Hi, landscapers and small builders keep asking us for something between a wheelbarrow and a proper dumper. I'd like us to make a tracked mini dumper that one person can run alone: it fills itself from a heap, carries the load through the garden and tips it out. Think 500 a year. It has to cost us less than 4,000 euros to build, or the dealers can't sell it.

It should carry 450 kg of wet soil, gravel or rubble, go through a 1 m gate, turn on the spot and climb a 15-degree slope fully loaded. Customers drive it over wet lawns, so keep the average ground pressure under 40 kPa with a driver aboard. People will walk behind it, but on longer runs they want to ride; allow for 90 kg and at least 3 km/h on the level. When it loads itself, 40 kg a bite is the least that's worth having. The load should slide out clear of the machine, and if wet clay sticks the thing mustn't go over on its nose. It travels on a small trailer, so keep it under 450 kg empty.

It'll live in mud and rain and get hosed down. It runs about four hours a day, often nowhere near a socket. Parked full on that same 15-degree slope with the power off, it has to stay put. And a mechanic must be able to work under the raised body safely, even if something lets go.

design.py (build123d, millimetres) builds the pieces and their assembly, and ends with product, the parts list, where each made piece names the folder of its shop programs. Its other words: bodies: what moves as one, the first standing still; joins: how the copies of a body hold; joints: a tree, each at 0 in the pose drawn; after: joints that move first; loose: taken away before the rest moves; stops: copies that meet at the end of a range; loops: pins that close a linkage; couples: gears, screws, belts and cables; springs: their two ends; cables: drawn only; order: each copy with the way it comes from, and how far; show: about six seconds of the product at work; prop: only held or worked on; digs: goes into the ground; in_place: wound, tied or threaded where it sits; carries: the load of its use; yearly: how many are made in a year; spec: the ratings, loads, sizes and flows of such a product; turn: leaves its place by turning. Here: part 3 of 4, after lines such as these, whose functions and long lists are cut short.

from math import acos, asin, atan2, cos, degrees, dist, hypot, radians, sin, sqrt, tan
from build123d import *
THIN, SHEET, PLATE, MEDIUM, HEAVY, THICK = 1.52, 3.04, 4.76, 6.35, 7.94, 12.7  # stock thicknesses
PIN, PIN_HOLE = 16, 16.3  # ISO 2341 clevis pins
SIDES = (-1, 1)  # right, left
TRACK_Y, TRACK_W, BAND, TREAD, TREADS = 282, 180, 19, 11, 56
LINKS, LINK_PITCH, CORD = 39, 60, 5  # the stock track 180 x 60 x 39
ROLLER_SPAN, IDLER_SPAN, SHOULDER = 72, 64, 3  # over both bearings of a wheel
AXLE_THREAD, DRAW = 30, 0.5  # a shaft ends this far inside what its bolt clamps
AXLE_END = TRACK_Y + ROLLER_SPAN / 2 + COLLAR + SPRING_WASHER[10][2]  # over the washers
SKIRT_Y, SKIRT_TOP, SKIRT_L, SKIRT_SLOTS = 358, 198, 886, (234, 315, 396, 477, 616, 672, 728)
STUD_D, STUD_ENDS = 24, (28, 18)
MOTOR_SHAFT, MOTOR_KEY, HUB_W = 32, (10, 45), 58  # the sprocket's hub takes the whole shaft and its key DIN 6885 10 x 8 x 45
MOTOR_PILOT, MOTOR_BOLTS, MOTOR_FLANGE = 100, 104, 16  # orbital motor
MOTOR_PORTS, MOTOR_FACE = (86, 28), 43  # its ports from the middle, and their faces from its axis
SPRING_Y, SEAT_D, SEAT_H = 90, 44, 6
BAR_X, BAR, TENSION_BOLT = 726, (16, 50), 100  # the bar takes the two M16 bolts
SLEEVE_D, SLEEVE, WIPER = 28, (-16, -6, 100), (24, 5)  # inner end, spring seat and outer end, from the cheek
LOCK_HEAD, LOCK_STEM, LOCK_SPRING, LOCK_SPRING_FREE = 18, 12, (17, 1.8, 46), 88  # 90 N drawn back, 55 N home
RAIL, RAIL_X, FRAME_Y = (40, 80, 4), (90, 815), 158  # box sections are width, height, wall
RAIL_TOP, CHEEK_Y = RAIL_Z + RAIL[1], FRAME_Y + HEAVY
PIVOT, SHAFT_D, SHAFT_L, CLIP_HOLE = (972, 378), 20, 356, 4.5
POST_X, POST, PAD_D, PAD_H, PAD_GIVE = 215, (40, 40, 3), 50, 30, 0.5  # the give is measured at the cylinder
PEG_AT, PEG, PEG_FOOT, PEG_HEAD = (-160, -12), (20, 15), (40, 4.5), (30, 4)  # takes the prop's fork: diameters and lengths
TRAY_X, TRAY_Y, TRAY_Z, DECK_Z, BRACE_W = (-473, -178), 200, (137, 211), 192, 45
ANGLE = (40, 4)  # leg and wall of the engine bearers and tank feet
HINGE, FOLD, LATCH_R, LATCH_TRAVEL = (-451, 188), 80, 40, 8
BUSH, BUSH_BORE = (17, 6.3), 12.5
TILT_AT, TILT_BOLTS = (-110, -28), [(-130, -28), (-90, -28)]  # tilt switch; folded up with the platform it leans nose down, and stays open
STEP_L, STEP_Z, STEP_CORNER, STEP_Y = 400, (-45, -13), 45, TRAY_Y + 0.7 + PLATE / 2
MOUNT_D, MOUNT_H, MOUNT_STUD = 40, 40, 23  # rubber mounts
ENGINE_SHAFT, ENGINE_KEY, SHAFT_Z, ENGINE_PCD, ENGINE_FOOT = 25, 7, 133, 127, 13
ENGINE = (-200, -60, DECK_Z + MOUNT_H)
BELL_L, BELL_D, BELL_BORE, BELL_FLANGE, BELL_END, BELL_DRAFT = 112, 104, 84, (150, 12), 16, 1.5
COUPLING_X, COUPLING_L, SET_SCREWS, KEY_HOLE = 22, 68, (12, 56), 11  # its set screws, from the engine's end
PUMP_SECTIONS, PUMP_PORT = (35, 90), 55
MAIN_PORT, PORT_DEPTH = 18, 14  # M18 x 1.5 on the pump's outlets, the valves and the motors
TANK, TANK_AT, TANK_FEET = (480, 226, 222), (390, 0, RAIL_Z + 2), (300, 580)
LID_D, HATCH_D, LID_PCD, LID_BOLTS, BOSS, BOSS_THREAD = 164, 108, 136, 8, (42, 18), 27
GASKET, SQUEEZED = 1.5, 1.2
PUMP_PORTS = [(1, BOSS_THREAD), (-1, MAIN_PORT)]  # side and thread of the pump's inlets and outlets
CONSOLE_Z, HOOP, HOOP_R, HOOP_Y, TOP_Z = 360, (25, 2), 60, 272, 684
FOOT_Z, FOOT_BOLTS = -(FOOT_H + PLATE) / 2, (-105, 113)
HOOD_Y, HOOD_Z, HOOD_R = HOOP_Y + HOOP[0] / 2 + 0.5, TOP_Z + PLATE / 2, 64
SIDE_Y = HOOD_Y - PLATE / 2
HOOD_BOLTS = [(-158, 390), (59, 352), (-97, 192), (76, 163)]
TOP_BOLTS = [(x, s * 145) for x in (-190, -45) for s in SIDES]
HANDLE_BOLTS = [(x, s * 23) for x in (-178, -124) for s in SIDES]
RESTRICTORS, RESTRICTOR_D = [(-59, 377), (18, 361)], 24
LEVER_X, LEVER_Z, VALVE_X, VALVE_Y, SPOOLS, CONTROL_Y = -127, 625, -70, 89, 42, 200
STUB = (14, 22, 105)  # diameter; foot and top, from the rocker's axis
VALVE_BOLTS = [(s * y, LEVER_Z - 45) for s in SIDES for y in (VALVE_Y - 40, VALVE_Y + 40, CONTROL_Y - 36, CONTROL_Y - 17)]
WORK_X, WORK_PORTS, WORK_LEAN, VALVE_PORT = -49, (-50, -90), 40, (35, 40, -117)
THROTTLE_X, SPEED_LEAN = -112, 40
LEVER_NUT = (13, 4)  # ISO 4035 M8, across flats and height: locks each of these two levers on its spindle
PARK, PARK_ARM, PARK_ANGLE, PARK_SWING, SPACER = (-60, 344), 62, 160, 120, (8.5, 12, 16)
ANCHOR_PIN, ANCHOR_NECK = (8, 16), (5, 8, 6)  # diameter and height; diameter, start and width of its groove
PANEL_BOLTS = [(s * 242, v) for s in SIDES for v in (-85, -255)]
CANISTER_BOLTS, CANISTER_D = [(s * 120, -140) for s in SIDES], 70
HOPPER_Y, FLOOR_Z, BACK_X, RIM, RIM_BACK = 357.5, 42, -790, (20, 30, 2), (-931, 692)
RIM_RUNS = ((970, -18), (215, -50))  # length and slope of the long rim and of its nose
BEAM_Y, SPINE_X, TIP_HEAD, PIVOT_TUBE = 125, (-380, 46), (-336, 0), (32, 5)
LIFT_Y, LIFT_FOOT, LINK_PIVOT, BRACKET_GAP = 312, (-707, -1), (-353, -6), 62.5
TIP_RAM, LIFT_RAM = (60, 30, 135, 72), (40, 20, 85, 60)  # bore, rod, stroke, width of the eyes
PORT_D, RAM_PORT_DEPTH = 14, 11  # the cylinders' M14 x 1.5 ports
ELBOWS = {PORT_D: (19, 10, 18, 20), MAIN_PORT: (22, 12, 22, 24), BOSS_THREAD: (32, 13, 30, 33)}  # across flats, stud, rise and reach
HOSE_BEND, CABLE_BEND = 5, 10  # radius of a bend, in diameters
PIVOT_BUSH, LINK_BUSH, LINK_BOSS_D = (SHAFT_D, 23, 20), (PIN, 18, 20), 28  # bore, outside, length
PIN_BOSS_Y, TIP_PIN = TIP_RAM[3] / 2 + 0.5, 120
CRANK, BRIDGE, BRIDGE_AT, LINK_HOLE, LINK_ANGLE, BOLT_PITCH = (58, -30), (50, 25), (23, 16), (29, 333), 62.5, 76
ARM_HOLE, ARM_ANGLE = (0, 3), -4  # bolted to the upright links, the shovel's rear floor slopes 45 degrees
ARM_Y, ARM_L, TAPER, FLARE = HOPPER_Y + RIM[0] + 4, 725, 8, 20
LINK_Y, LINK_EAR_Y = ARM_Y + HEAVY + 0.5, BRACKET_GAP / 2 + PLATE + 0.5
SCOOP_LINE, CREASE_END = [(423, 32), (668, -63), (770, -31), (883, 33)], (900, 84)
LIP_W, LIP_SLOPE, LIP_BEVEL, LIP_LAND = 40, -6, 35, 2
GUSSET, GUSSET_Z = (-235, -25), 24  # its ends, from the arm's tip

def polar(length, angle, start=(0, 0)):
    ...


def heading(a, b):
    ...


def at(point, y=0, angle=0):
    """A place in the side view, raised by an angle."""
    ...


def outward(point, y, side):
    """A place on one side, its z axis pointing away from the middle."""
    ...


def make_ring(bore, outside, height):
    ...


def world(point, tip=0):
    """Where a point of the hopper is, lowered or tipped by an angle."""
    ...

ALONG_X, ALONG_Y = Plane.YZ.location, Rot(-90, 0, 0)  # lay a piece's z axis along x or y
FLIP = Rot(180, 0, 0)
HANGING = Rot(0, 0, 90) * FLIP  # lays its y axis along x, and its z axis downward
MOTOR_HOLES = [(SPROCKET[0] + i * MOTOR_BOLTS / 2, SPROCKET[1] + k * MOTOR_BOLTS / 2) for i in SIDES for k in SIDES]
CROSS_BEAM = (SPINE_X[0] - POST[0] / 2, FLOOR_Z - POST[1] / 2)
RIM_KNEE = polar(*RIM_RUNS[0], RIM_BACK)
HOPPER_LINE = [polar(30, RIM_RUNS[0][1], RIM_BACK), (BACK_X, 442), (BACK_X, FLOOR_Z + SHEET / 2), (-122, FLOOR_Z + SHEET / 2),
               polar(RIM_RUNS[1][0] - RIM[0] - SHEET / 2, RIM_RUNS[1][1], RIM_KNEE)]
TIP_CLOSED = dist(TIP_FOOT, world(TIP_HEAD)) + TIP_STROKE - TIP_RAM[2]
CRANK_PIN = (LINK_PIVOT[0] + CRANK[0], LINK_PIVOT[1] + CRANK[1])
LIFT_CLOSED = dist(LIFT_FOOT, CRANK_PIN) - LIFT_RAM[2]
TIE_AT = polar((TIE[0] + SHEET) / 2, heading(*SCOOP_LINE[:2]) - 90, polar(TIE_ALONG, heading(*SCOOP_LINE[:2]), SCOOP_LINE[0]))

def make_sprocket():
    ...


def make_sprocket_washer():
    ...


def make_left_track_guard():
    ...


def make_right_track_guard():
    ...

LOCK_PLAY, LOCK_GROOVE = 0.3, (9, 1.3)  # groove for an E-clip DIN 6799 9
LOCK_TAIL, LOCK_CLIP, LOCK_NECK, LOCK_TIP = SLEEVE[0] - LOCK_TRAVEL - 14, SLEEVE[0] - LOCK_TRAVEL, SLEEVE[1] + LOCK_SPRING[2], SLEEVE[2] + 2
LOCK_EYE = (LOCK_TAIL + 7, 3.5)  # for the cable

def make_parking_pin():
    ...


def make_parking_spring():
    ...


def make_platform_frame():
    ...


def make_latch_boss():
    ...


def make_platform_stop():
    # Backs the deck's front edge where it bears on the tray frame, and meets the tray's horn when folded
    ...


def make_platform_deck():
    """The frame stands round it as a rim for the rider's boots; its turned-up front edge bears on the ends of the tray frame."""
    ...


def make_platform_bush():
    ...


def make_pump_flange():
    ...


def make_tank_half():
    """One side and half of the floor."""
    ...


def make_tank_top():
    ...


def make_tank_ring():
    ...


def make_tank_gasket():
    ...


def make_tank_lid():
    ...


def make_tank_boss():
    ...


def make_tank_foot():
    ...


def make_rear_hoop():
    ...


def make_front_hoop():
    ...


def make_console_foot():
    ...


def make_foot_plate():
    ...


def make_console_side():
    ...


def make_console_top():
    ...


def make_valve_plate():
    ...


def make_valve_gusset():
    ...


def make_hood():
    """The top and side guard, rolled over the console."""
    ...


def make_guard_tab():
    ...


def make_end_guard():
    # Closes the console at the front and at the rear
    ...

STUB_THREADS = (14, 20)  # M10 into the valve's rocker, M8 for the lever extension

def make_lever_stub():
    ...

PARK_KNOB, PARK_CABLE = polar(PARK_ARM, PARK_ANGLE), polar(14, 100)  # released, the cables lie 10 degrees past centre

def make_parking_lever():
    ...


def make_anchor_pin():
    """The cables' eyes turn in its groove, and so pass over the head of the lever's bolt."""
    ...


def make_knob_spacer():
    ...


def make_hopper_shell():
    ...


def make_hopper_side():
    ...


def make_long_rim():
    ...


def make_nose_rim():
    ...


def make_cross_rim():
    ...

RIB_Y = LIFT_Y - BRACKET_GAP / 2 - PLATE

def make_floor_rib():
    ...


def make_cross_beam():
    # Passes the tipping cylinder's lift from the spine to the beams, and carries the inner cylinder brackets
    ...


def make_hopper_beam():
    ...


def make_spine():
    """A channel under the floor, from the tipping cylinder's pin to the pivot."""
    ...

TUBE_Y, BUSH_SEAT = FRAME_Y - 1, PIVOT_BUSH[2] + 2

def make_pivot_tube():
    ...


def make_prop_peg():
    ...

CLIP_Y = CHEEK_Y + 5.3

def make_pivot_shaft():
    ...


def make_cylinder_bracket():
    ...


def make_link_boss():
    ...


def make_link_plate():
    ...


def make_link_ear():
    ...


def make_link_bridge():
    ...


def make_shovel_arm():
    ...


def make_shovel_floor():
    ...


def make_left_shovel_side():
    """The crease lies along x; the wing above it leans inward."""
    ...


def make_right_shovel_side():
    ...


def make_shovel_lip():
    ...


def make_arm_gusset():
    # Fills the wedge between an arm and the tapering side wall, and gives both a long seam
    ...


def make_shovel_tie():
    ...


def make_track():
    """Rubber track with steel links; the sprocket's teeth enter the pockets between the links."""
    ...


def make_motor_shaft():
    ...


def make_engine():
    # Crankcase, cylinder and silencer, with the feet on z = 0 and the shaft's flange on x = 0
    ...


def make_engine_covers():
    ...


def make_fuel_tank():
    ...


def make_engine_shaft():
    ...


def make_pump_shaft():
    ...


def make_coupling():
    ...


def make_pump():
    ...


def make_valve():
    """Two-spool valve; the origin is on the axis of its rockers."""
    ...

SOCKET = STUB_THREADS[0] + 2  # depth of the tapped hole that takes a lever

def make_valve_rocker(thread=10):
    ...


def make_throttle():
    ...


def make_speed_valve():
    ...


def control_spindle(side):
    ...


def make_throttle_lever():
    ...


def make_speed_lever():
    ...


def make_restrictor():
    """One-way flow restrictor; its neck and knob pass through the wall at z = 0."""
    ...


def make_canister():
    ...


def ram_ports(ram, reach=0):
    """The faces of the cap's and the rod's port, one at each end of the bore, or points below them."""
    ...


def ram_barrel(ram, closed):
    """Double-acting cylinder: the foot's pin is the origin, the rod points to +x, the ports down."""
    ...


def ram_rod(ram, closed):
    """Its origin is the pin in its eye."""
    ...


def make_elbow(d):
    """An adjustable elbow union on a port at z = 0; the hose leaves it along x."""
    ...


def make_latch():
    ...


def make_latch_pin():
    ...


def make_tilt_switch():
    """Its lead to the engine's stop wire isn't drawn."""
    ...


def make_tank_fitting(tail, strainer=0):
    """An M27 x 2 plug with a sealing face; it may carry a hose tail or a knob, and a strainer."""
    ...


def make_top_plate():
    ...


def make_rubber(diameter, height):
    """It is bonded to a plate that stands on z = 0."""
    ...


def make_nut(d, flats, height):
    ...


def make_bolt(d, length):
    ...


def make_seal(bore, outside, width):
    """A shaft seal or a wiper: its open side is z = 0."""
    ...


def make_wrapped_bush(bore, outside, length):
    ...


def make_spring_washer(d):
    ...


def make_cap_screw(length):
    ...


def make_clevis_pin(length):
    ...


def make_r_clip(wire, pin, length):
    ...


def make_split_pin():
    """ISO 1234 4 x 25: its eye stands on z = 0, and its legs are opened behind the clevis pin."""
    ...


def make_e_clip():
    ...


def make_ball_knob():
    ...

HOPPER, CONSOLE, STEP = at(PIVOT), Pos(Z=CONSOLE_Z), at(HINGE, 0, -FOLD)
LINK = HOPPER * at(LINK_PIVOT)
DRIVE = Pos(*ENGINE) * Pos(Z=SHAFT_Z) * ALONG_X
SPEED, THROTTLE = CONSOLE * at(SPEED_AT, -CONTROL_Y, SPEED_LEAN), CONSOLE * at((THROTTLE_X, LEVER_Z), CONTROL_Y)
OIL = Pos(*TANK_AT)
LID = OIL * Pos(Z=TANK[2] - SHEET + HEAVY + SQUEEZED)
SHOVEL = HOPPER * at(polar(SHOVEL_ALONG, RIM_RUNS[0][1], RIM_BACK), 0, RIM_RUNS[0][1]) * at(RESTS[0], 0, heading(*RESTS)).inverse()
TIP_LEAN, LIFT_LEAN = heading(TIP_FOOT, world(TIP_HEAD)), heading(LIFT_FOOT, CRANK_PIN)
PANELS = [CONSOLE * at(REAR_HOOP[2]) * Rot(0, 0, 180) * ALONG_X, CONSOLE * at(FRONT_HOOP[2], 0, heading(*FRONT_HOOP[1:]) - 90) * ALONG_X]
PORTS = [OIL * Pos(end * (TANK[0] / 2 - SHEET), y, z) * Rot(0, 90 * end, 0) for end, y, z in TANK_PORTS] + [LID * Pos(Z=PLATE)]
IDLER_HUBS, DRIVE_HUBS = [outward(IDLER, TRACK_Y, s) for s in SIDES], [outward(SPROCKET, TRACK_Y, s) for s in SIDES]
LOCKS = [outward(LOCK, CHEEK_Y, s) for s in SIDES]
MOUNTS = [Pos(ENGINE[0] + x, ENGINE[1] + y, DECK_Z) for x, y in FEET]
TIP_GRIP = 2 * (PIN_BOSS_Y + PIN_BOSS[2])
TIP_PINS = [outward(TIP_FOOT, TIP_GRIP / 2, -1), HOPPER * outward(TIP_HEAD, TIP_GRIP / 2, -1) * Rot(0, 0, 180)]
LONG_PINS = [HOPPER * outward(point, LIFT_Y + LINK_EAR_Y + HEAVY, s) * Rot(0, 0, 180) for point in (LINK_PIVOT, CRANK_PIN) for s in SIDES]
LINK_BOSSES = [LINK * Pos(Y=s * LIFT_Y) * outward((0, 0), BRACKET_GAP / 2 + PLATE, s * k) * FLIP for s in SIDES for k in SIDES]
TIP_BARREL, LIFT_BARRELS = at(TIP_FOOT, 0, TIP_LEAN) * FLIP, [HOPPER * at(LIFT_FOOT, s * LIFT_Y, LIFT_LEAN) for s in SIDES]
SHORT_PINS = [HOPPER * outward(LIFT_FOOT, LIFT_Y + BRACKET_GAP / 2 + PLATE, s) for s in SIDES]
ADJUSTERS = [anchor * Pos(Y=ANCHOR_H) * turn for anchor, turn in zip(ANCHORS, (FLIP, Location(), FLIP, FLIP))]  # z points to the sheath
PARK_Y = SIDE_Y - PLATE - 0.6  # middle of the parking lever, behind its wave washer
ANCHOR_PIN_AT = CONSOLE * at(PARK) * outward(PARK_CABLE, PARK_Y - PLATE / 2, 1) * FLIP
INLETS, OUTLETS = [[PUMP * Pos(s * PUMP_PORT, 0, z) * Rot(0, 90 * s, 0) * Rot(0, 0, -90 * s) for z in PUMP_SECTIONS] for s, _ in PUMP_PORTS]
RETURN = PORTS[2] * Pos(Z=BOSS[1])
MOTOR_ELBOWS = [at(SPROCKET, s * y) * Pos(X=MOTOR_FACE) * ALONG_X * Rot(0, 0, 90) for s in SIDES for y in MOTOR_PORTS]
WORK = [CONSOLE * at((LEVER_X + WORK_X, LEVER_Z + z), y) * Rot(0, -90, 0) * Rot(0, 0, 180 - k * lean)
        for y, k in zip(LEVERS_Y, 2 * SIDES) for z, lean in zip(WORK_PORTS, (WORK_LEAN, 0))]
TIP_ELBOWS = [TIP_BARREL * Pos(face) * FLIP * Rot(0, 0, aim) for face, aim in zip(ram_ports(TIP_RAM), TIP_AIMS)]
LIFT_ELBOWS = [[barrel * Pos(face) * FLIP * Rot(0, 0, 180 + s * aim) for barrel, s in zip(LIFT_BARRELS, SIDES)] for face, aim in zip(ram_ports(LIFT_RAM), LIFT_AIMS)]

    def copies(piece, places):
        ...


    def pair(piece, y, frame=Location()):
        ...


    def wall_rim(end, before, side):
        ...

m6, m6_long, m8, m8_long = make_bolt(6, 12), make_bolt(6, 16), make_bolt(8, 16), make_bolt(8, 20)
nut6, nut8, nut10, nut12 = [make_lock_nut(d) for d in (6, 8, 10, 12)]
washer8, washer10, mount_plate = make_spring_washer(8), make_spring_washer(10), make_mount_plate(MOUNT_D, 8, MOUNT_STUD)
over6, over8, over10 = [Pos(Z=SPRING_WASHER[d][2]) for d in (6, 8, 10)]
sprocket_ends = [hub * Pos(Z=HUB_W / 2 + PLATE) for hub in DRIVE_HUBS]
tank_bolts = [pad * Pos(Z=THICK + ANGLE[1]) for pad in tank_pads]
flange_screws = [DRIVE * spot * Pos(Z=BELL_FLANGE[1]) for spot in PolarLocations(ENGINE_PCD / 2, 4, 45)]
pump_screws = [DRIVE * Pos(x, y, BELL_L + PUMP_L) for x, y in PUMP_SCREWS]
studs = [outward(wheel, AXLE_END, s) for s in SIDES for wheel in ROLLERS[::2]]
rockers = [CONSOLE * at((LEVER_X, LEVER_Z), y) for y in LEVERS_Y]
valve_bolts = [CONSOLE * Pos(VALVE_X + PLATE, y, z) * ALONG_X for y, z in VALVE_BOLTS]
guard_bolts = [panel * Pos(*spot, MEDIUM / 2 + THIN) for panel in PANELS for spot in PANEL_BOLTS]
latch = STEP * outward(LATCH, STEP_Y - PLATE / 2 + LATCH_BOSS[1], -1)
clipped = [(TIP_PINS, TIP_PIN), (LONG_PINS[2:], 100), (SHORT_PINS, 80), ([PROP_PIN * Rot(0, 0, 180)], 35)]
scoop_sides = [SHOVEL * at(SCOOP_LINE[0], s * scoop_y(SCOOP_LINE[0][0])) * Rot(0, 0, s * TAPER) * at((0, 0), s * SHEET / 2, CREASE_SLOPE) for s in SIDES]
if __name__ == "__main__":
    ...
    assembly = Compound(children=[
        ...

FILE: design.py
        *copies(make_motor_shaft(), [hub * Pos(Z=-HUB_W / 2) for hub in DRIVE_HUBS]),  # Motor shaft
        *copies(make_bolt(12, 40), [outward(hole, CHEEK_Y + MOTOR_FLANGE, s) for s in SIDES for hole in MOTOR_HOLES]),  # Motor bolt
        *copies(nut12, [outward(hole, FRAME_Y, s) * FLIP for s in SIDES for hole in MOTOR_HOLES]),  # Motor nut
        *copies(make_elbow(MAIN_PORT), MOTOR_ELBOWS),  # Motor elbow
        *copies(make_sprocket(), DRIVE_HUBS),  # Sprocket
        *copies(make_sprocket_washer(), [end * Pos(Z=-PLATE) for end in sprocket_ends]),  # Sprocket washer
        *copies(washer8, sprocket_ends),  # Sprocket lock washer
        *copies(m8_long, [end * over8 for end in sprocket_ends]),  # Sprocket bolt
        *copies(make_track(), [Pos(Y=s * TRACK_Y) * Rot(90, 0, 0) for s in SIDES]),  # Track

        Pos(Y=-SKIRT_Y - SHEET / 2) * make_right_track_guard(),  # Right track guard-1
        Pos(Y=SKIRT_Y + SHEET / 2) * make_left_track_guard(),  # Left track guard-1
        *copies(nut10, [stud * Pos(Z=SKIRT_Y + SHEET - AXLE_END) for stud in studs]),  # Guard nut
        *copies(make_parking_pin(), LOCKS),  # Parking pin
        *copies(make_parking_spring(), [place * Pos(Z=SLEEVE[1]) for place in LOCKS]),  # Parking spring
        *copies(make_e_clip(), [place * Pos(Z=LOCK_CLIP - 1.1) for place in LOCKS]),  # Parking clip
        *copies(make_seal(LOCK_HEAD - LOCK_PLAY, *WIPER), [place * Pos(Z=SLEEVE[2] - WIPER[1]) for place in LOCKS]),  # Parking wiper

        *copies(make_tank_half(), [OIL * Rot(0, 0, 180), OIL]),  # Tank half
        OIL * make_tank_top(),  # Tank top-1

        LID * Pos(Z=-SQUEEZED - HEAVY) * make_tank_ring(),  # Tank ring-1
        LID * Pos(Z=-SQUEEZED) * make_tank_gasket(),  # Tank gasket-1
        LID * make_tank_lid(),  # Tank lid-1
        *copies(m6, [LID * spot * Pos(Z=PLATE) for spot in PolarLocations(LID_PCD / 2, LID_BOLTS)]),  # Lid bolt
        *copies(make_tank_boss(), PORTS),  # Tank boss
        *copies(make_tank_fitting(20, 120), [place * Pos(Z=BOSS[1]) for place in PORTS[:2]]),  # Suction strainer
        RETURN * make_elbow(BOSS_THREAD),  # Return union-1
        PORTS[3] * Pos(Z=BOSS[1]) * make_tank_fitting(0),  # Drain plug-1
        PORTS[4] * Pos(Z=BOSS[1]) * make_tank_fitting(12, 110),  # Dipstick-1
        *copies(make_tank_foot(), [Pos(x, s * TANK[1] / 2, RAIL_TOP + THICK) * Rot(0, 0, 90 - 90 * s) for s in SIDES for x in TANK_FEET]),  # Tank foot
        *copies(washer8, tank_bolts),  # Tank lock washer
        *copies(m8, [place * over8 for place in tank_bolts]),  # Tank bolt

        *copies(mount_plate, MOUNTS),  # Mount lower plate
        *copies(make_rubber(MOUNT_D, MOUNT_H - 4), MOUNTS),  # Mount rubber

        *copies(make_top_plate(), MOUNTS),  # Mount upper plate
        *copies(nut8, [mount * Pos(Z=-PLATE - ANGLE[1]) * FLIP for mount in MOUNTS]),  # Mount nut
        *copies(nut8, [mount * Pos(Z=MOUNT_H + ENGINE_FOOT) for mount in MOUNTS]),  # Engine nut
        Pos(*ENGINE) * make_engine(),  # Engine-1
        Pos(*ENGINE) * make_engine_covers(),  # Engine covers-1
        Pos(*ENGINE) * make_fuel_tank(),  # Fuel tank-1
        DRIVE * Pos(Z=COUPLING_X) * make_engine_shaft(),  # Engine shaft-1
        DRIVE * Pos(Z=COUPLING_X) * make_coupling(),  # Coupling-1
        DRIVE * make_pump_flange(),  # Pump flange-1
        *copies(washer8, flange_screws + pump_screws),  # Pump lock washer
        *copies(make_cap_screw(30), [place * over8 for place in flange_screws]),  # Flange screw
        DRIVE * Pos(Z=BELL_L) * make_pump(),  # Pump-1
        DRIVE * Pos(Z=COUPLING_X + COUPLING_L) * FLIP * make_pump_shaft(),  # Pump shaft-1
        *copies(make_cap_screw(140), [place * over8 for place in pump_screws]),  # Pump screw
        *copies(make_elbow(BOSS_THREAD), INLETS),  # Inlet elbow
        *copies(make_elbow(MAIN_PORT), OUTLETS),  # Outlet elbow

        STEP * make_platform_frame(),  # Platform frame-1
        STEP * make_platform_deck(),  # Platform deck-1
        *pair(make_platform_stop(), STEP_Y - (PLATE + HEAVY) / 2, STEP),  # Platform stop
        latch * FLIP * make_latch_boss(),  # Latch boss-1
        *copies(make_platform_bush(), [outward(HINGE, TRAY_Y, s) for s in SIDES]),  # Platform bush
        *copies(make_ring(13, 24, 2.5), [outward(HINGE, TRAY_Y + BUSH[1], s) for s in SIDES]),  # Platform washer
        *copies(make_bolt(12, 35), [outward(HINGE, TRAY_Y + BUSH[1] + 2.5, s) for s in SIDES]),  # Platform bolt
        *copies(nut12, [outward(HINGE, TRAY_Y - HEAVY, s) * FLIP for s in SIDES]),  # Platform nut
        latch * make_latch(),  # Latch-1
        latch * Rot(0, 0, FOLD) * make_latch_pin(),  # Latch pin-1
        STEP * outward(TILT_AT, STEP_Y + PLATE / 2, -1) * make_tilt_switch(),  # Tilt switch-1
        *copies(m6_long, [STEP * outward(spot, STEP_Y - PLATE / 2, -1) * FLIP for spot in TILT_BOLTS]),  # Tilt bolt

        *copies(make_console_foot(), [CONSOLE * Pos(0, s * CHEEK_Y, FOOT_Z) * Rot(90 - 90 * s, 0, 0) for s in SIDES]),  # Console foot
        *copies(make_foot_plate(), [CONSOLE * Pos(0, s * CHEEK_Y, -PLATE / 2) * Rot(90 - 90 * s, 0, 0) for s in SIDES]),  # Foot plate
        CONSOLE * make_rear_hoop(),  # Rear hoop-1
        CONSOLE * make_front_hoop(),  # Front hoop-1
        *pair(make_console_side(), SIDE_Y, CONSOLE),  # Console side
        CONSOLE * Pos(Z=TOP_Z) * make_console_top(),  # Console top-1
        CONSOLE * Pos(X=VALVE_X) * make_valve_plate(),  # Valve plate-1
        *copies(make_valve_gusset(), [CONSOLE * Pos(VALVE_X + PLATE, s * VALVE_Y, TOP_Z - PLATE / 2) * HANGING for s in SIDES]),  # Valve gusset
        *copies(make_guard_tab(), [panel * Pos(*spot) * Rot(0, 0, 180 * (spot[0] < 0)) for panel in PANELS for spot in PANEL_BOLTS]),  # Guard tab
        *copies(make_bolt(10, 30), [CONSOLE * outward((x, FOOT_Z), FRAME_Y, s) * FLIP for s in SIDES for x in FOOT_BOLTS]),  # Console bolt
        *copies(nut10, [CONSOLE * outward((x, FOOT_Z), CHEEK_Y + PLATE, s) for s in SIDES for x in FOOT_BOLTS]),  # Console nut
        *pair(make_valve(), VALVE_Y, CONSOLE * at((LEVER_X, LEVER_Z))),  # Valve
        *copies(make_valve_rocker(), rockers),  # Valve rocker
        *copies(make_elbow(MAIN_PORT), WORK),  # Valve elbow
        *copies(make_lever_stub(), rockers),  # Lever stub
        CONSOLE * at((LEVER_X, LEVER_Z), -CONTROL_Y) * make_speed_valve(),  # Speed valve-1
        SPEED * control_spindle(-1),  # Speed spindle-1
        SPEED * make_speed_lever(),  # Speed lever-1
        THROTTLE * make_throttle(),  # Throttle-1
        THROTTLE * control_spindle(1),  # Throttle spindle-1
        THROTTLE * make_throttle_lever(),  # Throttle lever-1
        *copies(make_nut(8, *LEVER_NUT), [lever * Pos(Z=STUB[1]) for lever in (SPEED, THROTTLE)]),  # Lever nut
        *copies(washer8, valve_bolts),  # Valve lock washer
        *copies(m8_long, [place * over8 for place in valve_bolts]),  # Valve bolt
        CONSOLE * make_hood(),  # Hood-1
        *copies(m6_long, [CONSOLE * outward(hole, HOOD_Y + THIN, s) for s in SIDES for hole in HOOD_BOLTS]),  # Hood bolt
        *copies(nut6, [CONSOLE * outward(hole, HOOD_Y - PLATE, s) * FLIP for s in SIDES for hole in HOOD_BOLTS]),  # Hood nut
        *copies(m8_long, [CONSOLE * Pos(x, y, HOOD_Z + THIN) for x, y in TOP_BOLTS + HANDLE_BOLTS]),  # Top bolt
        *copies(nut8, [CONSOLE * Pos(x, y, HOOD_Z - PLATE) * FLIP for x, y in TOP_BOLTS + HANDLE_BOLTS]),  # Top nut
        *copies(make_restrictor(), [CONSOLE * outward(hole, HOOD_Y - PLATE, -1) for hole in RESTRICTORS]),  # Restrictor
        *copies(make_nut(RESTRICTOR_D, 30, 6), [CONSOLE * outward(hole, HOOD_Y + THIN, -1) for hole in RESTRICTORS]),  # Restrictor nut
        CONSOLE * at(PARK, PARK_Y) * make_parking_lever(),  # Parking lever-1
        ANCHOR_PIN_AT * make_anchor_pin(),  # Anchor pin-1
        CONSOLE * outward(PARK, PARK_Y - PLATE / 2, 1) * FLIP * make_bolt(8, 25),  # Parking bolt-1
        CONSOLE * outward(PARK, PARK_Y + PLATE / 2 + 0.05, 1) * make_ring(8.4, 16, 0.5),  # Wave washer-1
        CONSOLE * outward(PARK, HOOD_Y + THIN, 1) * nut8,  # Parking nut-1
        CONSOLE * at(PARK) * outward(PARK_KNOB, PARK_Y - PLATE / 2, 1) * FLIP * make_bolt(8, 35),  # Knob bolt-1
        CONSOLE * at(PARK) * outward(PARK_KNOB, PARK_Y + PLATE / 2, 1) * make_knob_spacer(),  # Knob spacer-1
        CONSOLE * at(PARK) * outward(PARK_KNOB, PARK_Y + PLATE / 2 + SPACER[2], 1) * make_ball_knob(),  # Parking knob-1
        *copies(make_end_guard(), [panel * Pos(Z=MEDIUM / 2) for panel in PANELS]),  # End guard
        *copies(make_spring_washer(6), guard_bolts),  # End guard lock washer
        *copies(m6, [place * over6 for place in guard_bolts]),  # End guard bolt
        PANELS[0] * Pos(0, CANISTER_BOLTS[0][1], MEDIUM / 2 + THIN) * make_canister(),  # Canister-1
        *copies(m6_long, [PANELS[0] * Pos(*spot, MEDIUM / 2) * FLIP for spot in CANISTER_BOLTS]),  # Canister bolt

        HOPPER * make_hopper_shell(),  # Hopper shell-1
        *pair(make_hopper_side(), HOPPER_Y - SHEET / 2, HOPPER),  # Hopper side
        *copies(make_long_rim(), [HOPPER * at(RIM_KNEE, s * (HOPPER_Y + RIM[0] / 2), RIM_RUNS[0][1]) * Rot(0, 0, 180) * ALONG_X for s in SIDES]),  # Long rim
        *copies(make_nose_rim(), [HOPPER * at(RIM_KNEE, s * (HOPPER_Y + RIM[0] / 2), RIM_RUNS[1][1]) * ALONG_X for s in SIDES]),  # Nose rim
        *copies(make_cross_rim(), [wall_rim(HOPPER_LINE[0], HOPPER_LINE[1], -1), wall_rim(HOPPER_LINE[4], HOPPER_LINE[3], 1)]),  # Cross rim
        outward((POST_X, PIVOT[1] + FLOOR_Z - RIM[0] / 2), RIB_Y, 1) * FLIP * Rot(0, 0, 90) * make_floor_rib(),  # Floor rib-1
        HOPPER * at(CROSS_BEAM, -RIB_Y) * ALONG_Y * make_cross_beam(),  # Cross beam-1
        *pair(make_hopper_beam(), BEAM_Y, HOPPER),  # Hopper beam
        HOPPER * make_spine(),  # Spine-1
        HOPPER * ALONG_Y * make_pivot_tube(),  # Pivot tube-1
        *copies(make_wrapped_bush(*PIVOT_BUSH), [outward(PIVOT, TUBE_Y, s) * FLIP for s in SIDES]),  # Pivot bush
        HOPPER * outward(PEG_AT, BEAM_Y + HEAVY / 2, 1) * make_prop_peg(),  # Prop peg-1
        *copies(make_cylinder_bracket(), [HOPPER * Pos(Y=s * (LIFT_Y + k * (BRACKET_GAP + PLATE) / 2)) for s in SIDES for k in SIDES]),  # Cylinder bracket
        *copies(make_link_boss(), LINK_BOSSES),  # Link boss
        *copies(make_wrapped_bush(*LINK_BUSH), LINK_BOSSES),  # Link bush
        HOPPER * ALONG_Y * make_pivot_shaft(),  # Pivot shaft-1
        *copies(make_ring(21, 37, 3), [outward(PIVOT, CHEEK_Y, s) for s in SIDES]),  # Shaft washer
        *copies(make_r_clip(4, SHAFT_D, 78), [outward(PIVOT, CLIP_Y, s) * Rot(0, 0, 180) for s in SIDES]),  # Shaft clip
        TIP_BARREL * ram_barrel(TIP_RAM, TIP_CLOSED),  # Tipping cylinder-1
        TIP_ELBOWS[1] * make_elbow(PORT_D),  # Tipping orifice-1
        HOPPER * at(TIP_HEAD, 0, TIP_LEAN) * ram_rod(TIP_RAM, TIP_CLOSED),  # Tipping rod-1
        *copies(ram_barrel(LIFT_RAM, LIFT_CLOSED), LIFT_BARRELS),  # Shovel cylinder
        *copies(make_elbow(PORT_D), LIFT_ELBOWS[0]),  # Shovel orifice
        *copies(make_elbow(PORT_D), [*LIFT_ELBOWS[1], TIP_ELBOWS[0]]),  # Cylinder elbow
        *pair(ram_rod(LIFT_RAM, LIFT_CLOSED), LIFT_Y, HOPPER * at(CRANK_PIN, 0, LIFT_LEAN)),  # Shovel rod
        *copies(make_clevis_pin(TIP_PIN), TIP_PINS),  # Tipping pin
        *copies(make_clevis_pin(100), LONG_PINS),  # Long pin
        *copies(make_clevis_pin(80), SHORT_PINS),  # Short pin
        *copies(make_ring(17, 30, 3), [pin * Pos(Z=-TIP_GRIP - 3) for pin in TIP_PINS] + [pin * Pos(Z=-2 * (LINK_EAR_Y + HEAVY) - 3) for pin in LONG_PINS]),  # Pin washer
        *copies(make_r_clip(3.2, PIN, 60), [pin * Pos(Z=6 - length) for pins, length in clipped for pin in pins]),  # Pin clip
        *copies(make_split_pin(), [pin * Pos(-PIN / 2, 0, -94) * Rot(0, 0, 180) * ALONG_X for pin in LONG_PINS[:2]]),  # Split pin
        *pair(make_link_plate(), LINK_Y + HEAVY / 2, LINK),  # Link plate
        *copies(make_link_bridge(), [LINK * outward((BRIDGE_AT[0] + BRIDGE[0] / 2, BRIDGE_AT[1] + BRIDGE[1] / 2), LINK_Y, s) for s in SIDES]),  # Link bridge
        *copies(make_link_ear(), [LINK * Pos(Y=s * (LIFT_Y + k * (LINK_EAR_Y + HEAVY / 2))) for s in SIDES for k in SIDES]),  # Link ear

        SHOVEL * make_shovel_floor(),  # Shovel floor-1
        scoop_sides[0] * make_right_shovel_side(),  # Right shovel side-1
        scoop_sides[1] * make_left_shovel_side(),  # Left shovel side-1

        SHOVEL * at(polar(SHEET / 2, heading(*SCOOP_LINE[2:]) - 90, SCOOP_LINE[-1]), 0, LIP_SLOPE) * Pos(Z=SHEET - HEAVY) * make_shovel_lip(),  # Shovel lip-1
        SHOVEL * at(TIE_AT) * ALONG_Y * make_shovel_tie(),  # Shovel tie-1
        *copies(make_arm_gusset(), [SHOVEL * Pos(ARM_L, s * ARM_Y, GUSSET_Z) * Rot(90 - 90 * s, 0, 0) for s in SIDES]),  # Arm gusset
        *pair(make_shovel_arm(), ARM_Y + HEAVY / 2, SHOVEL),  # Shovel arm
    ])


# ---- The product

def named(piece, *numbers):
    return [f"{piece}-{n}" for n in numbers]


def each(piece, count):
    return named(piece, *range(1, count + 1))


def made(material, finish, *names, **more):
    return {name: {"folder": name.lower().replace(" ", "_"), "material": material, "finish": finish, **more} for name in names}


def standard(size, *names):
    return {name: {"bought": size} for name in names}


def unit(what, material, finish, grams, *threads, **more):
    return {"bought": what, "material": material, "finish": finish, "grams": grams, "threads": list(threads), **more}


def thread(d, pitch, start, end, male=False):
    return {"male": male, "d": d, "pitch": pitch, "from": start, "to": end}


def elbow_union(d, grams, extra=""):
    return unit(f"adjustable elbow union M{d}x{PORT_PITCH[d]} with lock nut and O-ring{extra}, 250 bar", "steel", ZINC, grams, thread(d, PORT_PITCH[d], (0, 0, 0), (0, 0, -ELBOWS[d][1]), True))


def join(how, firsts, seconds):
    """Joins two lists pair by pair; a shorter list's copies each take an even share of the other's."""
    count = max(len(firsts), len(seconds))
    return [[firsts[k * len(firsts) // count], seconds[k * len(seconds) // count], how] for k in range(count)]


def put(names, way, travel=60):
    return {"put": names, "from": list(way), "travel": travel}


def along(names, *moves):
    return {"put": names, "path": moves}

def in_turn(names, way, travel=60):
    return [put([name], way, travel) for name in names]


def sideways(names, travel=60, inward=False):
    """The first half comes from the right, the second from the left."""
    half, s = len(names) // 2, -1 if inward else 1
    return [put(names[:half], (0, -s, 0), travel), put(names[half:], (0, s, 0), travel)]


def group(name, way, travel, *steps):
    return [{"group": name, "steps": list(steps)}, put(["@" + name], way, travel)]


def point(side_view, y=0):
    return [side_view[0], y, side_view[1]]


def way(angle):
    return point(polar(1, angle))


def hinge(name, on, moves, where, axis=(0, 1, 0), **more):
    return {"name": name, "type": "hinge", "on": on, "moves": moves, "at": where, "axis": axis, **more}


def slide(name, on, moves, where, axis, travel, **more):
    return {"name": name, "type": "slide", "on": on, "moves": moves, "at": where, "axis": axis, "range": travel, **more}


def hose(d, *route, bend=HOSE_BEND):
    """A hose or a control cable by its ends and corners, on the frame or (body, point). Each corner is an arc; the first on a new body flexes."""
    bodies, points = zip(*[spot if len(spot) == 2 else ("frame", spot) for spot in route])
    points = [Vector(spot) for spot in points]
    ways = [(b - a).normalized() for a, b in zip(points, points[1:])]
    spots = [(bodies[0], points[0], ways[0])]
    for before, body, corner, a, b in zip(bodies, bodies[1:], points[1:], ways, ways[1:]):
        setback = bend * d * tan(radians(a.get_angle(b) / 2))
        spots += [(before, corner - a * setback, a), (body, corner + b * setback, b)]
    spots.append((bodies[-1], points[-1], ways[-1]))
    return {"d": d, "finish": "black rubber", "through": [[body, list(spot), list(toward)] for body, spot, toward in spots]}


def port(place, spot, toward, lead, body="frame"):
    """A hose's end on a port, and its first corner."""
    return [(body, tuple((place * Pos(Vector(spot) + Vector(toward) * reach)).position)) for reach in (0, lead)]


def elbow_port(place, d, lead, body="frame"):
    return port(place, (ELBOWS[d][3], 0, ELBOWS[d][2]), X, lead, body)


def adjuster_steps(n, way):
    return group(f"adjuster {n}", way, 25, {"put": [f"Cable adjuster-{n}"]}, put([f"Adjuster nut-{n}"], [-part for part in way], 25))


def wheel_steps(name, wheel, n, side):
    rings = [named(f"{wheel} bearing inner ring", k) + named(f"{wheel} bearing outer ring", k) for k in (2 * n - 1, 2 * n)]
    out = (0, side, 0)
    return group(name, out, 140, {"put": [f"{wheel}-{n}"]}, put(rings[0], (0, -side, 0), 50), put([f"{wheel} spacer-{n}"], out, 120), put(rings[1], out, 50),
                 put([f"{wheel} seal-{2 * n - 1}"], (0, -side, 0), 40), put([f"{wheel} seal-{2 * n}"], out, 40))


STEEL, STRONG, TOUGH = "mild steel S235", "structural steel S355", "alloy steel 42CrMo4"
BODY_PAINT, FRAME_PAINT, ZINC = "#e4e4e0 paint", "#b4b6b8 paint", "zinc steel"
X, Z, BACK, BELOW = (1, 0, 0), (0, 0, 1), (-1, 0, 0), (0, 0, -1)
RIGHT, LEFT, HANDS = (0, -1, 0), (0, 1, 0), ((1, -1, "right"), (2, 1, "left"))
ENGINE_NAME, PUMP_NAME = "petrol engine 270 cc, 6.6 kW, shaft 25 mm", "tandem gear pump 6.3 + 3.2 cm3, 180 bar"
MOTOR_NAME, VALVE_NAME = "orbital hydraulic motor 160 cm3, shaft 32 mm", "two-spool directional valve 40 l/min, spring-centred, carry-over port, relief 140 bar"
# Driven down full against its restrictor, the hopper puts 194 bar into its cylinder, the restrictor and the hose between: all are for 250
TIP_NAME, LIFT_NAME = [f"hydraulic actuator: double-acting cylinder {bore}/{rod} x {stroke}, eyes with grease nipples for 16 mm pins, {rating} bar"
                       for (bore, rod, stroke, _), rating in ((TIP_RAM, 250), (LIFT_RAM, 180))]
MOUNT_NAME, PAD_NAME = "rubber buffer mount 40 x 40 M8, two studs 23 mm", "rubber stop buffer 50 x 30 M10, stud 28 mm"
SPEED_NAME, THROTTLE_NAME = "hydraulic three-way ball valve 40 l/min", "throttle control with friction spindle"
LATCH_NAME, IDLER_BEARING_NAME = "index plunger M16x1.5 with pull ring, pin 10, travel 8", "ball bearing 61905-2RS, 25 x 42 x 9"
STUD_M8, PORT_THREAD = thread(8, 1.25, (0, 0, 0), (0, 0, -MOUNT_STUD), True), thread(BOSS_THREAD, 2, (0, 0, 0), (0, 0, -14), True)
SOCKET_M8, SOCKET_M10 = [thread(d, pitch, (0, 0, STUB[1]), (0, 0, STUB[1] - SOCKET)) for d, pitch in ((8, 1.25), (10, 1.5))]
LEVER_M8 = thread(8, 1.25, (0, 0, STUB[1] + 2 * LEVER_NUT[1]), (0, 0, STUB[1] - STUB_THREADS[0]), True)
PORT_PITCH, ORIFICE = {PORT_D: 1.5, MAIN_PORT: 1.5, BOSS_THREAD: 2}, ", with one-way orifice {} mm"  # oil enters a cylinder freely, and leaves through the orifice
TIP_THREADS, LIFT_THREADS = [[thread(PORT_D, 1.5, face, floor) for face, floor in zip(ram_ports(ram), ram_ports(ram, -RAM_PORT_DEPTH))] for ram in (TIP_RAM, LIFT_RAM)]
BUSH_STRIP = "mild steel strip with sintered bronze and PTFE lining"
SHOVEL_PIECES = ["Shovel floor-1", "Right shovel side-1", "Left shovel side-1", "Shovel lip-1", "Shovel tie-1", *each("Arm gusset", 2), *each("Shovel arm", 2)]
PANEL_WAYS = [list(Plane(panel).z_dir) for panel in PANELS]
VALVE_Z = CONSOLE_Z + LEVER_Z

# The buyer lowers the links, where both their faces are free, and fixes the shovel to them with four M12 x 40 bolts and lock nuts. The heads go
# inside, 16 mm clear of the hopper's wall. These, the handle and the lever extensions are packed apart and aren't drawn, and the
# shovel is lifted and turned straight onto the upright links
SHOVEL_LIFT, SHOVEL_TURN = 150, LINK_ANGLE - ARM_ANGLE + SHOVEL.orientation.Y
LYING = (SHOVEL * at(ARM_HOLE)).position
LIFTED, FITTED = (LYING.X, LYING.Z + SHOVEL_LIFT), world((LINK_PIVOT[0] + LINK_HOLE[0], LINK_PIVOT[1] + LINK_HOLE[1]))
SHOVEL_POLE = polar(dist(LIFTED, FITTED) / 2 / sin(radians(SHOVEL_TURN / 2)), heading(LIFTED, FITTED) + 90 - SHOVEL_TURN / 2, LIFTED)

# The pump's large section feeds the left valve, whose levers 3 and 4 work the tracks. The small one feeds the right valve, for shovel (1) and
# hopper (2), and goes on from its carry-over port to the speed valve. In low this lets it run to the tank without pressure: 2.4 km/h,
# with the full 140 bar at 6.2 kW. In high it joins the large section's oil: 3.7 km/h.
# Hoses that end on one port join in a tee there, and clamps hold them along the tank; tees, swivel nuts and clamps aren't drawn
VALVES = [CONSOLE * at((LEVER_X, LEVER_Z), s * VALVE_Y) for s in SIDES]
FEED, DRAIN, CARRY_OVER = [(VALVE_PORT[0], k * VALVE_PORT[1], VALVE_PORT[2] - 16) for k in (-1, 0, 1)]
SELECTOR = CONSOLE * at((LEVER_X, LEVER_Z), 26 - CONTROL_Y)
RESTRICTORS_AT = [CONSOLE * at(centre, PLATE + 16 - HOOD_Y) for centre in RESTRICTORS]
TO_TANK = elbow_port(RETURN, BOSS_THREAD, 140)[::-1]


def work_port(n, lead):
    return elbow_port(WORK[n], MAIN_PORT, lead)


def restrictor_port(n, end, lead):
    return port(RESTRICTORS_AT[n], (0, 0, 38 * end), (0, 0, end), lead)


def over_tank(y, top, z, end=660):
    return [(110, y, top), (110, y, z), (end, y, z)]


def tipping_cap_hose():
    """From its last clamp on the tank it makes one free bow to the cap port, with slack for the cylinder's swing."""
    run = hose(10, *restrictor_port(0, -1, 35), *over_tank(-78, 450, 368, 720))
    (body, end), (_, ahead) = elbow_port(TIP_ELBOWS[0], PORT_D, 1, "tipping cylinder")
    return {**run, "through": [*run["through"], [body, list(end), list(Vector(end) - Vector(ahead))]]}


def shovel_hose(start, side, hand, k):
    """Its loop behind the hopper's pivot opens as the hopper tips; from there it runs back under the floor, and round a bracket's end to a cylinder."""
    lane, y = side * (104 - 12 * k), side * (205 - 15 * k)
    under_floor = [(930, lane, 405), (800 - 20 * k, lane, 405), (745 - 25 * k, lane, 320), (690 - 25 * k, y, 335), (205 - 15 * k, y, 320)]
    end = elbow_port(LIFT_ELBOWS[k][side > 0], PORT_D, 85, f"{hand} cylinder")
    if k:  # the rod port's hose passes outside the cap port's elbow
        end.append((f"{hand} cylinder", (190, side * (LIFT_Y + 20), 329)))
    return hose(10, *start, *over_tank(lane, (575, 430)[k], 356), (720, lane, 290), (930, lane, 290), *[("hopper", spot) for spot in under_floor], *end[::-1])


HOSES = [
    *[hose(d, *port(strainer, (0, 0, BOSS[1] + 30), Z, lead), *elbow_port(inlet, BOSS_THREAD, drop)[::-1])
      for d, strainer, lead, inlet, drop in zip((24, 20), PORTS[1::-1], (60, 103), INLETS, (50, 15))],
    *[hose(16, *elbow_port(outlet, MAIN_PORT, 50), *port(valve, FEED, BELOW, drop)[::-1]) for outlet, valve, drop in zip(OUTLETS, VALVES[::-1], (120, 40))],
    *[hose(16, *port(valve, DRAIN, BELOW, 35), *TO_TANK) for valve in VALVES],
    hose(16, *port(VALVES[1], CARRY_OVER, BELOW, 35), *TO_TANK),  # with both track levers centred, the oil leaves their valve here
    hose(12, *port(SELECTOR, (40, 0, -60), BELOW, 25), *TO_TANK),
    hose(12, *port(SELECTOR, (14, 0, -60), BELOW, 140), *port(VALVES[0], CARRY_OVER, BELOW, 67)[::-1]),
    hose(12, *port(SELECTOR, (-12, 0, -60), BELOW, 80), *port(VALVES[1], FEED, BELOW, 90)[::-1]),
    # The two motors are alike and face opposite ways, so the left one's hoses are crossed: both levers forward run both tracks forward
    *[hose(14, *work_port(n, 40), *elbow_port(elbow, MAIN_PORT, rise)[::-1]) for n, elbow, rise in zip((4, 5, 7, 6), MOTOR_ELBOWS, (285, 225, 155, 215))],
    hose(10, *work_port(3, 55), (-130, -170, 820), *restrictor_port(0, 1, 60)[::-1]),
    hose(10, *work_port(0, 45), *restrictor_port(1, 1, 40)[::-1]),
    tipping_cap_hose(),
    hose(10, *work_port(2, 50), *over_tank(78, 530, 368), (810, 78, 238), (885, 78, 238),
         ("tipping cylinder", (880, 74, 375)), *elbow_port(TIP_ELBOWS[1], PORT_D, 35, "tipping cylinder")[::-1]),
    *[shovel_hose(restrictor_port(1, -1, 80), s, hand, 0) for _, s, hand in HANDS],
    *[shovel_hose(work_port(1, 80), s, hand, 1) for _, s, hand in HANDS],
]
CONTROL_CABLES = [  # a parking cable's Z-nipple hooks into the side of its pin
    hose(5, *port(THROTTLE, (-15, -26, -60), BELOW, 330), (-150, 60, 500), (-195, -30, 488), (-214, -45, 472), bend=CABLE_BEND),
    *[hose(3, ("parking lever", tuple((ANCHOR_PIN_AT * Pos(Z=ANCHOR_NECK[1] + ANCHOR_NECK[2] / 2)).position)), *port(ADJUSTERS[n + 1], (0, 0, -20), Z, 55), (60, s * 10, 205),
           *port(ADJUSTERS[n - 1], (0, 0, -14), Z, 65)[::-1], *port(LOCKS[n - 1], (LOCK_STEM / 2 + 1.5, 0, LOCK_EYE[0]), BELOW, 8, f"{hand} parking pin")[::-1], bend=CABLE_BEND)
      for n, s, hand in HANDS],
]

product = {
    "name": "Tracked mini dumper with self-loading shovel",
    "yearly": 500,
    "pieces": {
        **made(STEEL, FRAME_PAINT, "Rail", "Belly plate", "Post", "Post cap", "Tray deck", "Parking sleeve", "Front cover",
               "Tank half", "Tank top", "Tank ring", "Tank lid", "Tank boss", "Tank foot", "Cheek", "Ear", "Nose plate", "Cylinder lug", "Tank pad",
               "Axle guide", "Spring seat", "Cable anchor", "Sleeve gusset", "Tray brace", "Prop lug", "Safety prop", "Pin boss"),
        **made(STEEL, BODY_PAINT, "Right track guard", "Left track guard", "Platform frame", "Platform deck", "Console foot", "Foot plate", "Rear hoop",
               "Front hoop", "Console side", "Console top", "Valve plate", "Guard tab", "Hood", "End guard", "Hopper shell", "Hopper side", "Long rim",
               "Nose rim", "Cross rim", "Floor rib", "Hopper beam", "Cross beam", "Cylinder bracket", "Shovel floor", "Right shovel side",
               "Left shovel side", "Shovel tie", "Arm gusset", "Platform stop", "Latch boss", "Link boss", "Prop peg"),
        **made(STRONG, BODY_PAINT, "Pivot tube", "Spine", "Link plate", "Link bridge", "Link ear", "Shovel arm", "Shovel lip"),
        **made(STRONG, FRAME_PAINT, "Axle tube", "Idler tube", "Nose tube", "Tray frame", "Idler journal"),
        # On a ramp's edge two rollers carry the loaded machine and its rider: 220 MPa at a journal's shoulder, 100 at its weld
        **made(STRONG, FRAME_PAINT, "Roller journal", threads=[thread(10, 1.5, (0, 0, ROLLER_SPAN / 2 - DRAW), (0, 0, ROLLER_SPAN / 2 - DRAW - AXLE_THREAD))]),
        **made(STEEL, FRAME_PAINT, "Tension bar", threads=[thread(16, 2, (s * SPRING_Y, 0, BAR[0] / 2), (s * SPRING_Y, 0, -BAR[0] / 2)) for s in SIDES]),
        **made(STEEL, ZINC, "End washer", "Sprocket washer", "Roller spacer", "Idler spacer", "Parking lever", "Anchor pin"),
        **made("free-cutting steel 11SMnPb30", ZINC, "Platform bush", "Lever stub", "Knob spacer"),
        **made("free-cutting steel 11SMnPb30", ZINC, "Guard stud", threads=[thread(10, 1.5, (0, 0, 0), (0, 0, -STUD_ENDS[0]), True)]),
        **made("steel C45", ZINC, "Pivot shaft", "Parking pin"),
        **made("spring steel", "blackened steel", "Track spring", "Parking spring"),
        **made("cast iron", "dark grey paint", "Roller"),
        **made("ductile iron", "dark grey paint", "Idler", "Sprocket"),
        **made("aluminium A356", "aluminium", "Pump flange"),
        **made("rubber NBR", "black rubber", "Tank gasket"),
        **made(STEEL, FRAME_PAINT, "Engine bearer", "Axle gusset"),
        **made(STEEL, BODY_PAINT, "Valve gusset"),
        # Screws, studs and levers in tapped holes are set with thread locker, unless they have a lock nut or a lock washer
        **standard("ISO4017 M6x12", "Lid bolt", "End guard bolt"),
        **standard("ISO4017 M6x16", "Hood bolt", "Canister bolt", "Tilt bolt"),
        **standard("ISO4017 M8x16", "Tank bolt"),
        **standard("ISO4017 M8x20", "Sprocket bolt", "Cover bolt", "Top bolt", "Valve bolt"),
        **standard("ISO4017 M8x25", "Parking bolt"),
        **standard("ISO4017 M10x30", "Axle bolt", "Console bolt"),
        **standard("ISO4017 M12x35", "Platform bolt"),
        **standard("ISO4017 M12x40", "Motor bolt"),
        **standard("ISO4017 M16x100", "Tension bolt"),
        **standard("ISO4035 M16", "Tension nut"),
        **standard("ISO4035 M8", "Lever nut"),
        **standard("ISO4032 M6", "Adjuster nut"),
        **standard("ISO4762 M8x30", "Flange screw"),
        **standard("ISO4762 M8x140", "Pump screw"),
        **standard("ISO7040 M6", "Hood nut"),
        **standard("ISO7040 M8", "Mount nut", "Engine nut", "Cover nut", "Top nut", "Parking nut"),
        **standard("ISO7040 M10", "Guard nut", "Console nut"),
        **standard("ISO7040 M12", "Motor nut", "Platform nut"),
        **standard("ISO7089 M12", "Platform washer"),
        **standard("ISO7089 M16", "Pin washer"),
        **standard("ISO7089 M20", "Shaft washer"),
        **standard("DIN137 M8", "Wave washer"),
        **standard("DIN6799 9", "Parking clip"),
        **standard("ISO4017 M8x35", "Knob bolt"),
        **standard("BEARING 6204", "Roller bearing inner ring", "Roller bearing outer ring"),
        "Idler bearing inner ring": unit(IDLER_BEARING_NAME, "bearing steel", "steel", 15),
        "Idler bearing outer ring": unit(IDLER_BEARING_NAME, "bearing steel", "steel", 27),
        "Roller seal": unit("rotary shaft seal 30 x 47 x 7, type AS, nbr", "rubber", "black rubber", 15),
        "Idler seal": unit("rotary shaft seal 30 x 42 x 7, type AS, nbr", "rubber", "black rubber", 11),
        "Parking wiper": unit("press-in rod wiper 18 x 24 x 5, nbr", "rubber", "black rubber", 2),
        "Pivot bush": unit("wrapped composite bush 20 x 23 x 20", BUSH_STRIP, "tin-plated steel", 15),
        "Link bush": unit("wrapped composite bush 16 x 18 x 20", BUSH_STRIP, "tin-plated steel", 8),
        **{f"{place} lock washer": unit("spring lock washer M8, DIN 127 B, 8.1 x 14.8 x 2", ZINC, ZINC, 1.6) for place in ("Sprocket", "Tank", "Pump", "Valve")},
        "End guard lock washer": unit("spring lock washer M6, DIN 127 B, 6.1 x 11.8 x 1.6", ZINC, ZINC, 0.8),
        "Axle lock washer": unit("spring lock washer M10, DIN 127 B, 10.2 x 18.1 x 2.2", ZINC, ZINC, 2.6),
        "Cable adjuster": unit("Bowden adjuster M6 x 25, hollow, with hexagon head", "steel", ZINC, 6, thread(6, 1, (0, 0, 0), (0, 0, -25), True)),
        "Tipping pin": unit("clevis pin ISO2341 B 16 x 120, 4 mm cross hole, hardened and tempered, zinc-plated", TOUGH, ZINC, 205),
        "Prop pin": unit("clevis pin ISO2341 B 16 x 35, 4 mm cross hole, zinc-plated", "free-cutting steel", ZINC, 71),
        "Long pin": unit("clevis pin ISO2341 B 16 x 100, 4 mm cross hole, hardened and tempered, zinc-plated", TOUGH, ZINC, 174),
        "Short pin": unit("clevis pin ISO2341 B 16 x 80, 4 mm cross hole, zinc-plated", "free-cutting steel", ZINC, 142),
        "Pin clip": unit("R-clip 3.2 mm, for 12 to 16 mm pin, DIN11024, zinc-plated", "spring steel", ZINC, 9, flexible=True),
        "Split pin": unit("opened split pin ISO1234 4 x 25, in 16 mm pin, zinc-plated steel", "mild steel", ZINC, 3, set=True),
        "Shaft clip": unit("R-clip 4 mm, for 16 to 20 mm pin, DIN11024, zinc-plated", "spring steel", ZINC, 18, flexible=True),
        "Parking knob": unit("ball knob 25 mm, M8, black", "phenolic plastic", "black plastic", 10, thread(8, 1.25, (0, 0, 0), (0, 0, 15))),
        "Track": unit(f"rubber track {TRACK_W} x {LINK_PITCH} x {LINKS} links, steel corded", "rubber", "#3c3c3c rubber", 17000, flexible=True),
        "Motor": unit(MOTOR_NAME, "cast iron", "dark grey paint", 8500, *[thread(MAIN_PORT, 1.5, (MOTOR_FACE, 0, y - CHEEK_Y), (MOTOR_FACE - PORT_DEPTH, 0, y - CHEEK_Y)) for y in MOTOR_PORTS]),
        "Motor shaft": unit(MOTOR_NAME, "steel", "steel", 900, thread(8, 1.25, (0, 0, HUB_W - DRAW), (0, 0, HUB_W - 24))),
        "Engine": unit(ENGINE_NAME, "cast aluminium", "aluminium", 20000, *[thread(8, 1.25, (0, y, z), (-20, y, z)) for y, z in [polar(ENGINE_PCD / 2, a, (0, SHAFT_Z)) for a in range(45, 360, 90)]]),
        "Engine covers": unit(ENGINE_NAME, "pressed steel", "dark grey paint", 3200),
        "Fuel tank": unit(ENGINE_NAME, "steel", BODY_PAINT, 1500),
        "Engine shaft": unit(ENGINE_NAME, "forged steel", "steel", 400),
        "Coupling": unit("jaw coupling 55 mm with spider, keyed bores 25 and 12 with M8 set screws", "aluminium", "aluminium", 400),
        "Pump": unit(PUMP_NAME, "aluminium", "aluminium", 2600,
                     *[thread(d, PORT_PITCH[d], (s * PUMP_PORT, 0, z), (s * (PUMP_PORT - PORT_DEPTH), 0, z)) for s, d in PUMP_PORTS for z in PUMP_SECTIONS]),
        "Pump shaft": unit(PUMP_NAME, "steel", "steel", 150),
        "Mount lower plate": unit(MOUNT_NAME, ZINC, ZINC, 28, STUD_M8),
        "Mount rubber": unit(MOUNT_NAME, "rubber, 55 shore a", "black", 50, flexible=True),
        "Mount upper plate": unit(MOUNT_NAME, ZINC, ZINC, 28, thread(8, 1.25, (0, 0, MOUNT_H), (0, 0, MOUNT_H + MOUNT_STUD), True)),
        "Pad stud": unit(PAD_NAME, ZINC, ZINC, 48, thread(10, 1.5, (0, 0, 0), (0, 0, -28), True)),
        "Pad": unit(PAD_NAME, "rubber, 70 shore a", "black", 65),

        "Suction strainer": unit("tank-mounted suction strainer M27x2 with bonded seal and hose tail", "steel", ZINC, 220, PORT_THREAD),
        "Return union": elbow_union(BOSS_THREAD, 270),
        "Drain plug": unit("screw plug M27x2 with bonded seal", "steel", ZINC, 110, PORT_THREAD),
        "Dipstick": unit("breather plug M27x2 with dipstick and bonded seal", "steel", ZINC, 130, PORT_THREAD),
        "Valve": unit(VALVE_NAME, "cast iron", "dark grey paint", 4200,
                      *[thread(MAIN_PORT, 1.5, (WORK_X, k * SPOOLS / 2, z), (WORK_X + PORT_DEPTH, k * SPOOLS / 2, z)) for k in SIDES for z in WORK_PORTS],
                      *[thread(8, 1.25, (VALVE_X - LEVER_X, y - VALVE_Y, z - LEVER_Z), (VALVE_X - LEVER_X - 16, y - VALVE_Y, z - LEVER_Z)) for y, z in VALVE_BOLTS[4:6]]),
        "Valve rocker": unit(VALVE_NAME, "steel", ZINC, 50, SOCKET_M10),
        "Speed valve": unit(SPEED_NAME, "steel", ZINC, 700,
                            *[thread(8, 1.25, (VALVE_X - LEVER_X, CONTROL_Y - y, z - LEVER_Z), (VALVE_X - LEVER_X - 16, CONTROL_Y - y, z - LEVER_Z)) for y, z in VALVE_BOLTS[6:]]),
        "Speed spindle": unit(SPEED_NAME, "steel", ZINC, 60, SOCKET_M8),
        "Speed lever": unit("lever handle M8 x 145 with ball end", "steel", "blackened steel", 80, LEVER_M8),
        "Throttle": unit(THROTTLE_NAME, "zinc", "black plastic", 250,
                         *[thread(8, 1.25, (VALVE_X - THROTTLE_X, y - CONTROL_Y, z - LEVER_Z), (VALVE_X - THROTTLE_X - 16, y - CONTROL_Y, z - LEVER_Z)) for y, z in VALVE_BOLTS[6:]]),
        "Throttle spindle": unit(THROTTLE_NAME, "steel", ZINC, 60, SOCKET_M8),
        "Throttle lever": unit("lever handle M8 x 150 with collar grip", "steel", "black plastic", 90, LEVER_M8),
        "Restrictor": unit("one-way flow restrictor 30 l/min, panel mounting, 250 bar", "steel", ZINC, 450, thread(RESTRICTOR_D, 1.5, (0, 0, 0), (0, 0, 16), True)),
        "Restrictor nut": unit("panel nut M24x1.5, 30 across flats", "steel", ZINC, 14, thread(RESTRICTOR_D, 1.5, (0, 0, 0), (0, 0, 6))),

        "Canister": unit("manual canister 70 x 335 with screw cap", "PP", "black plastic", 220, *[thread(6, 1, (x, 0, 0), (x, 0, 16)) for x, _ in CANISTER_BOLTS]),
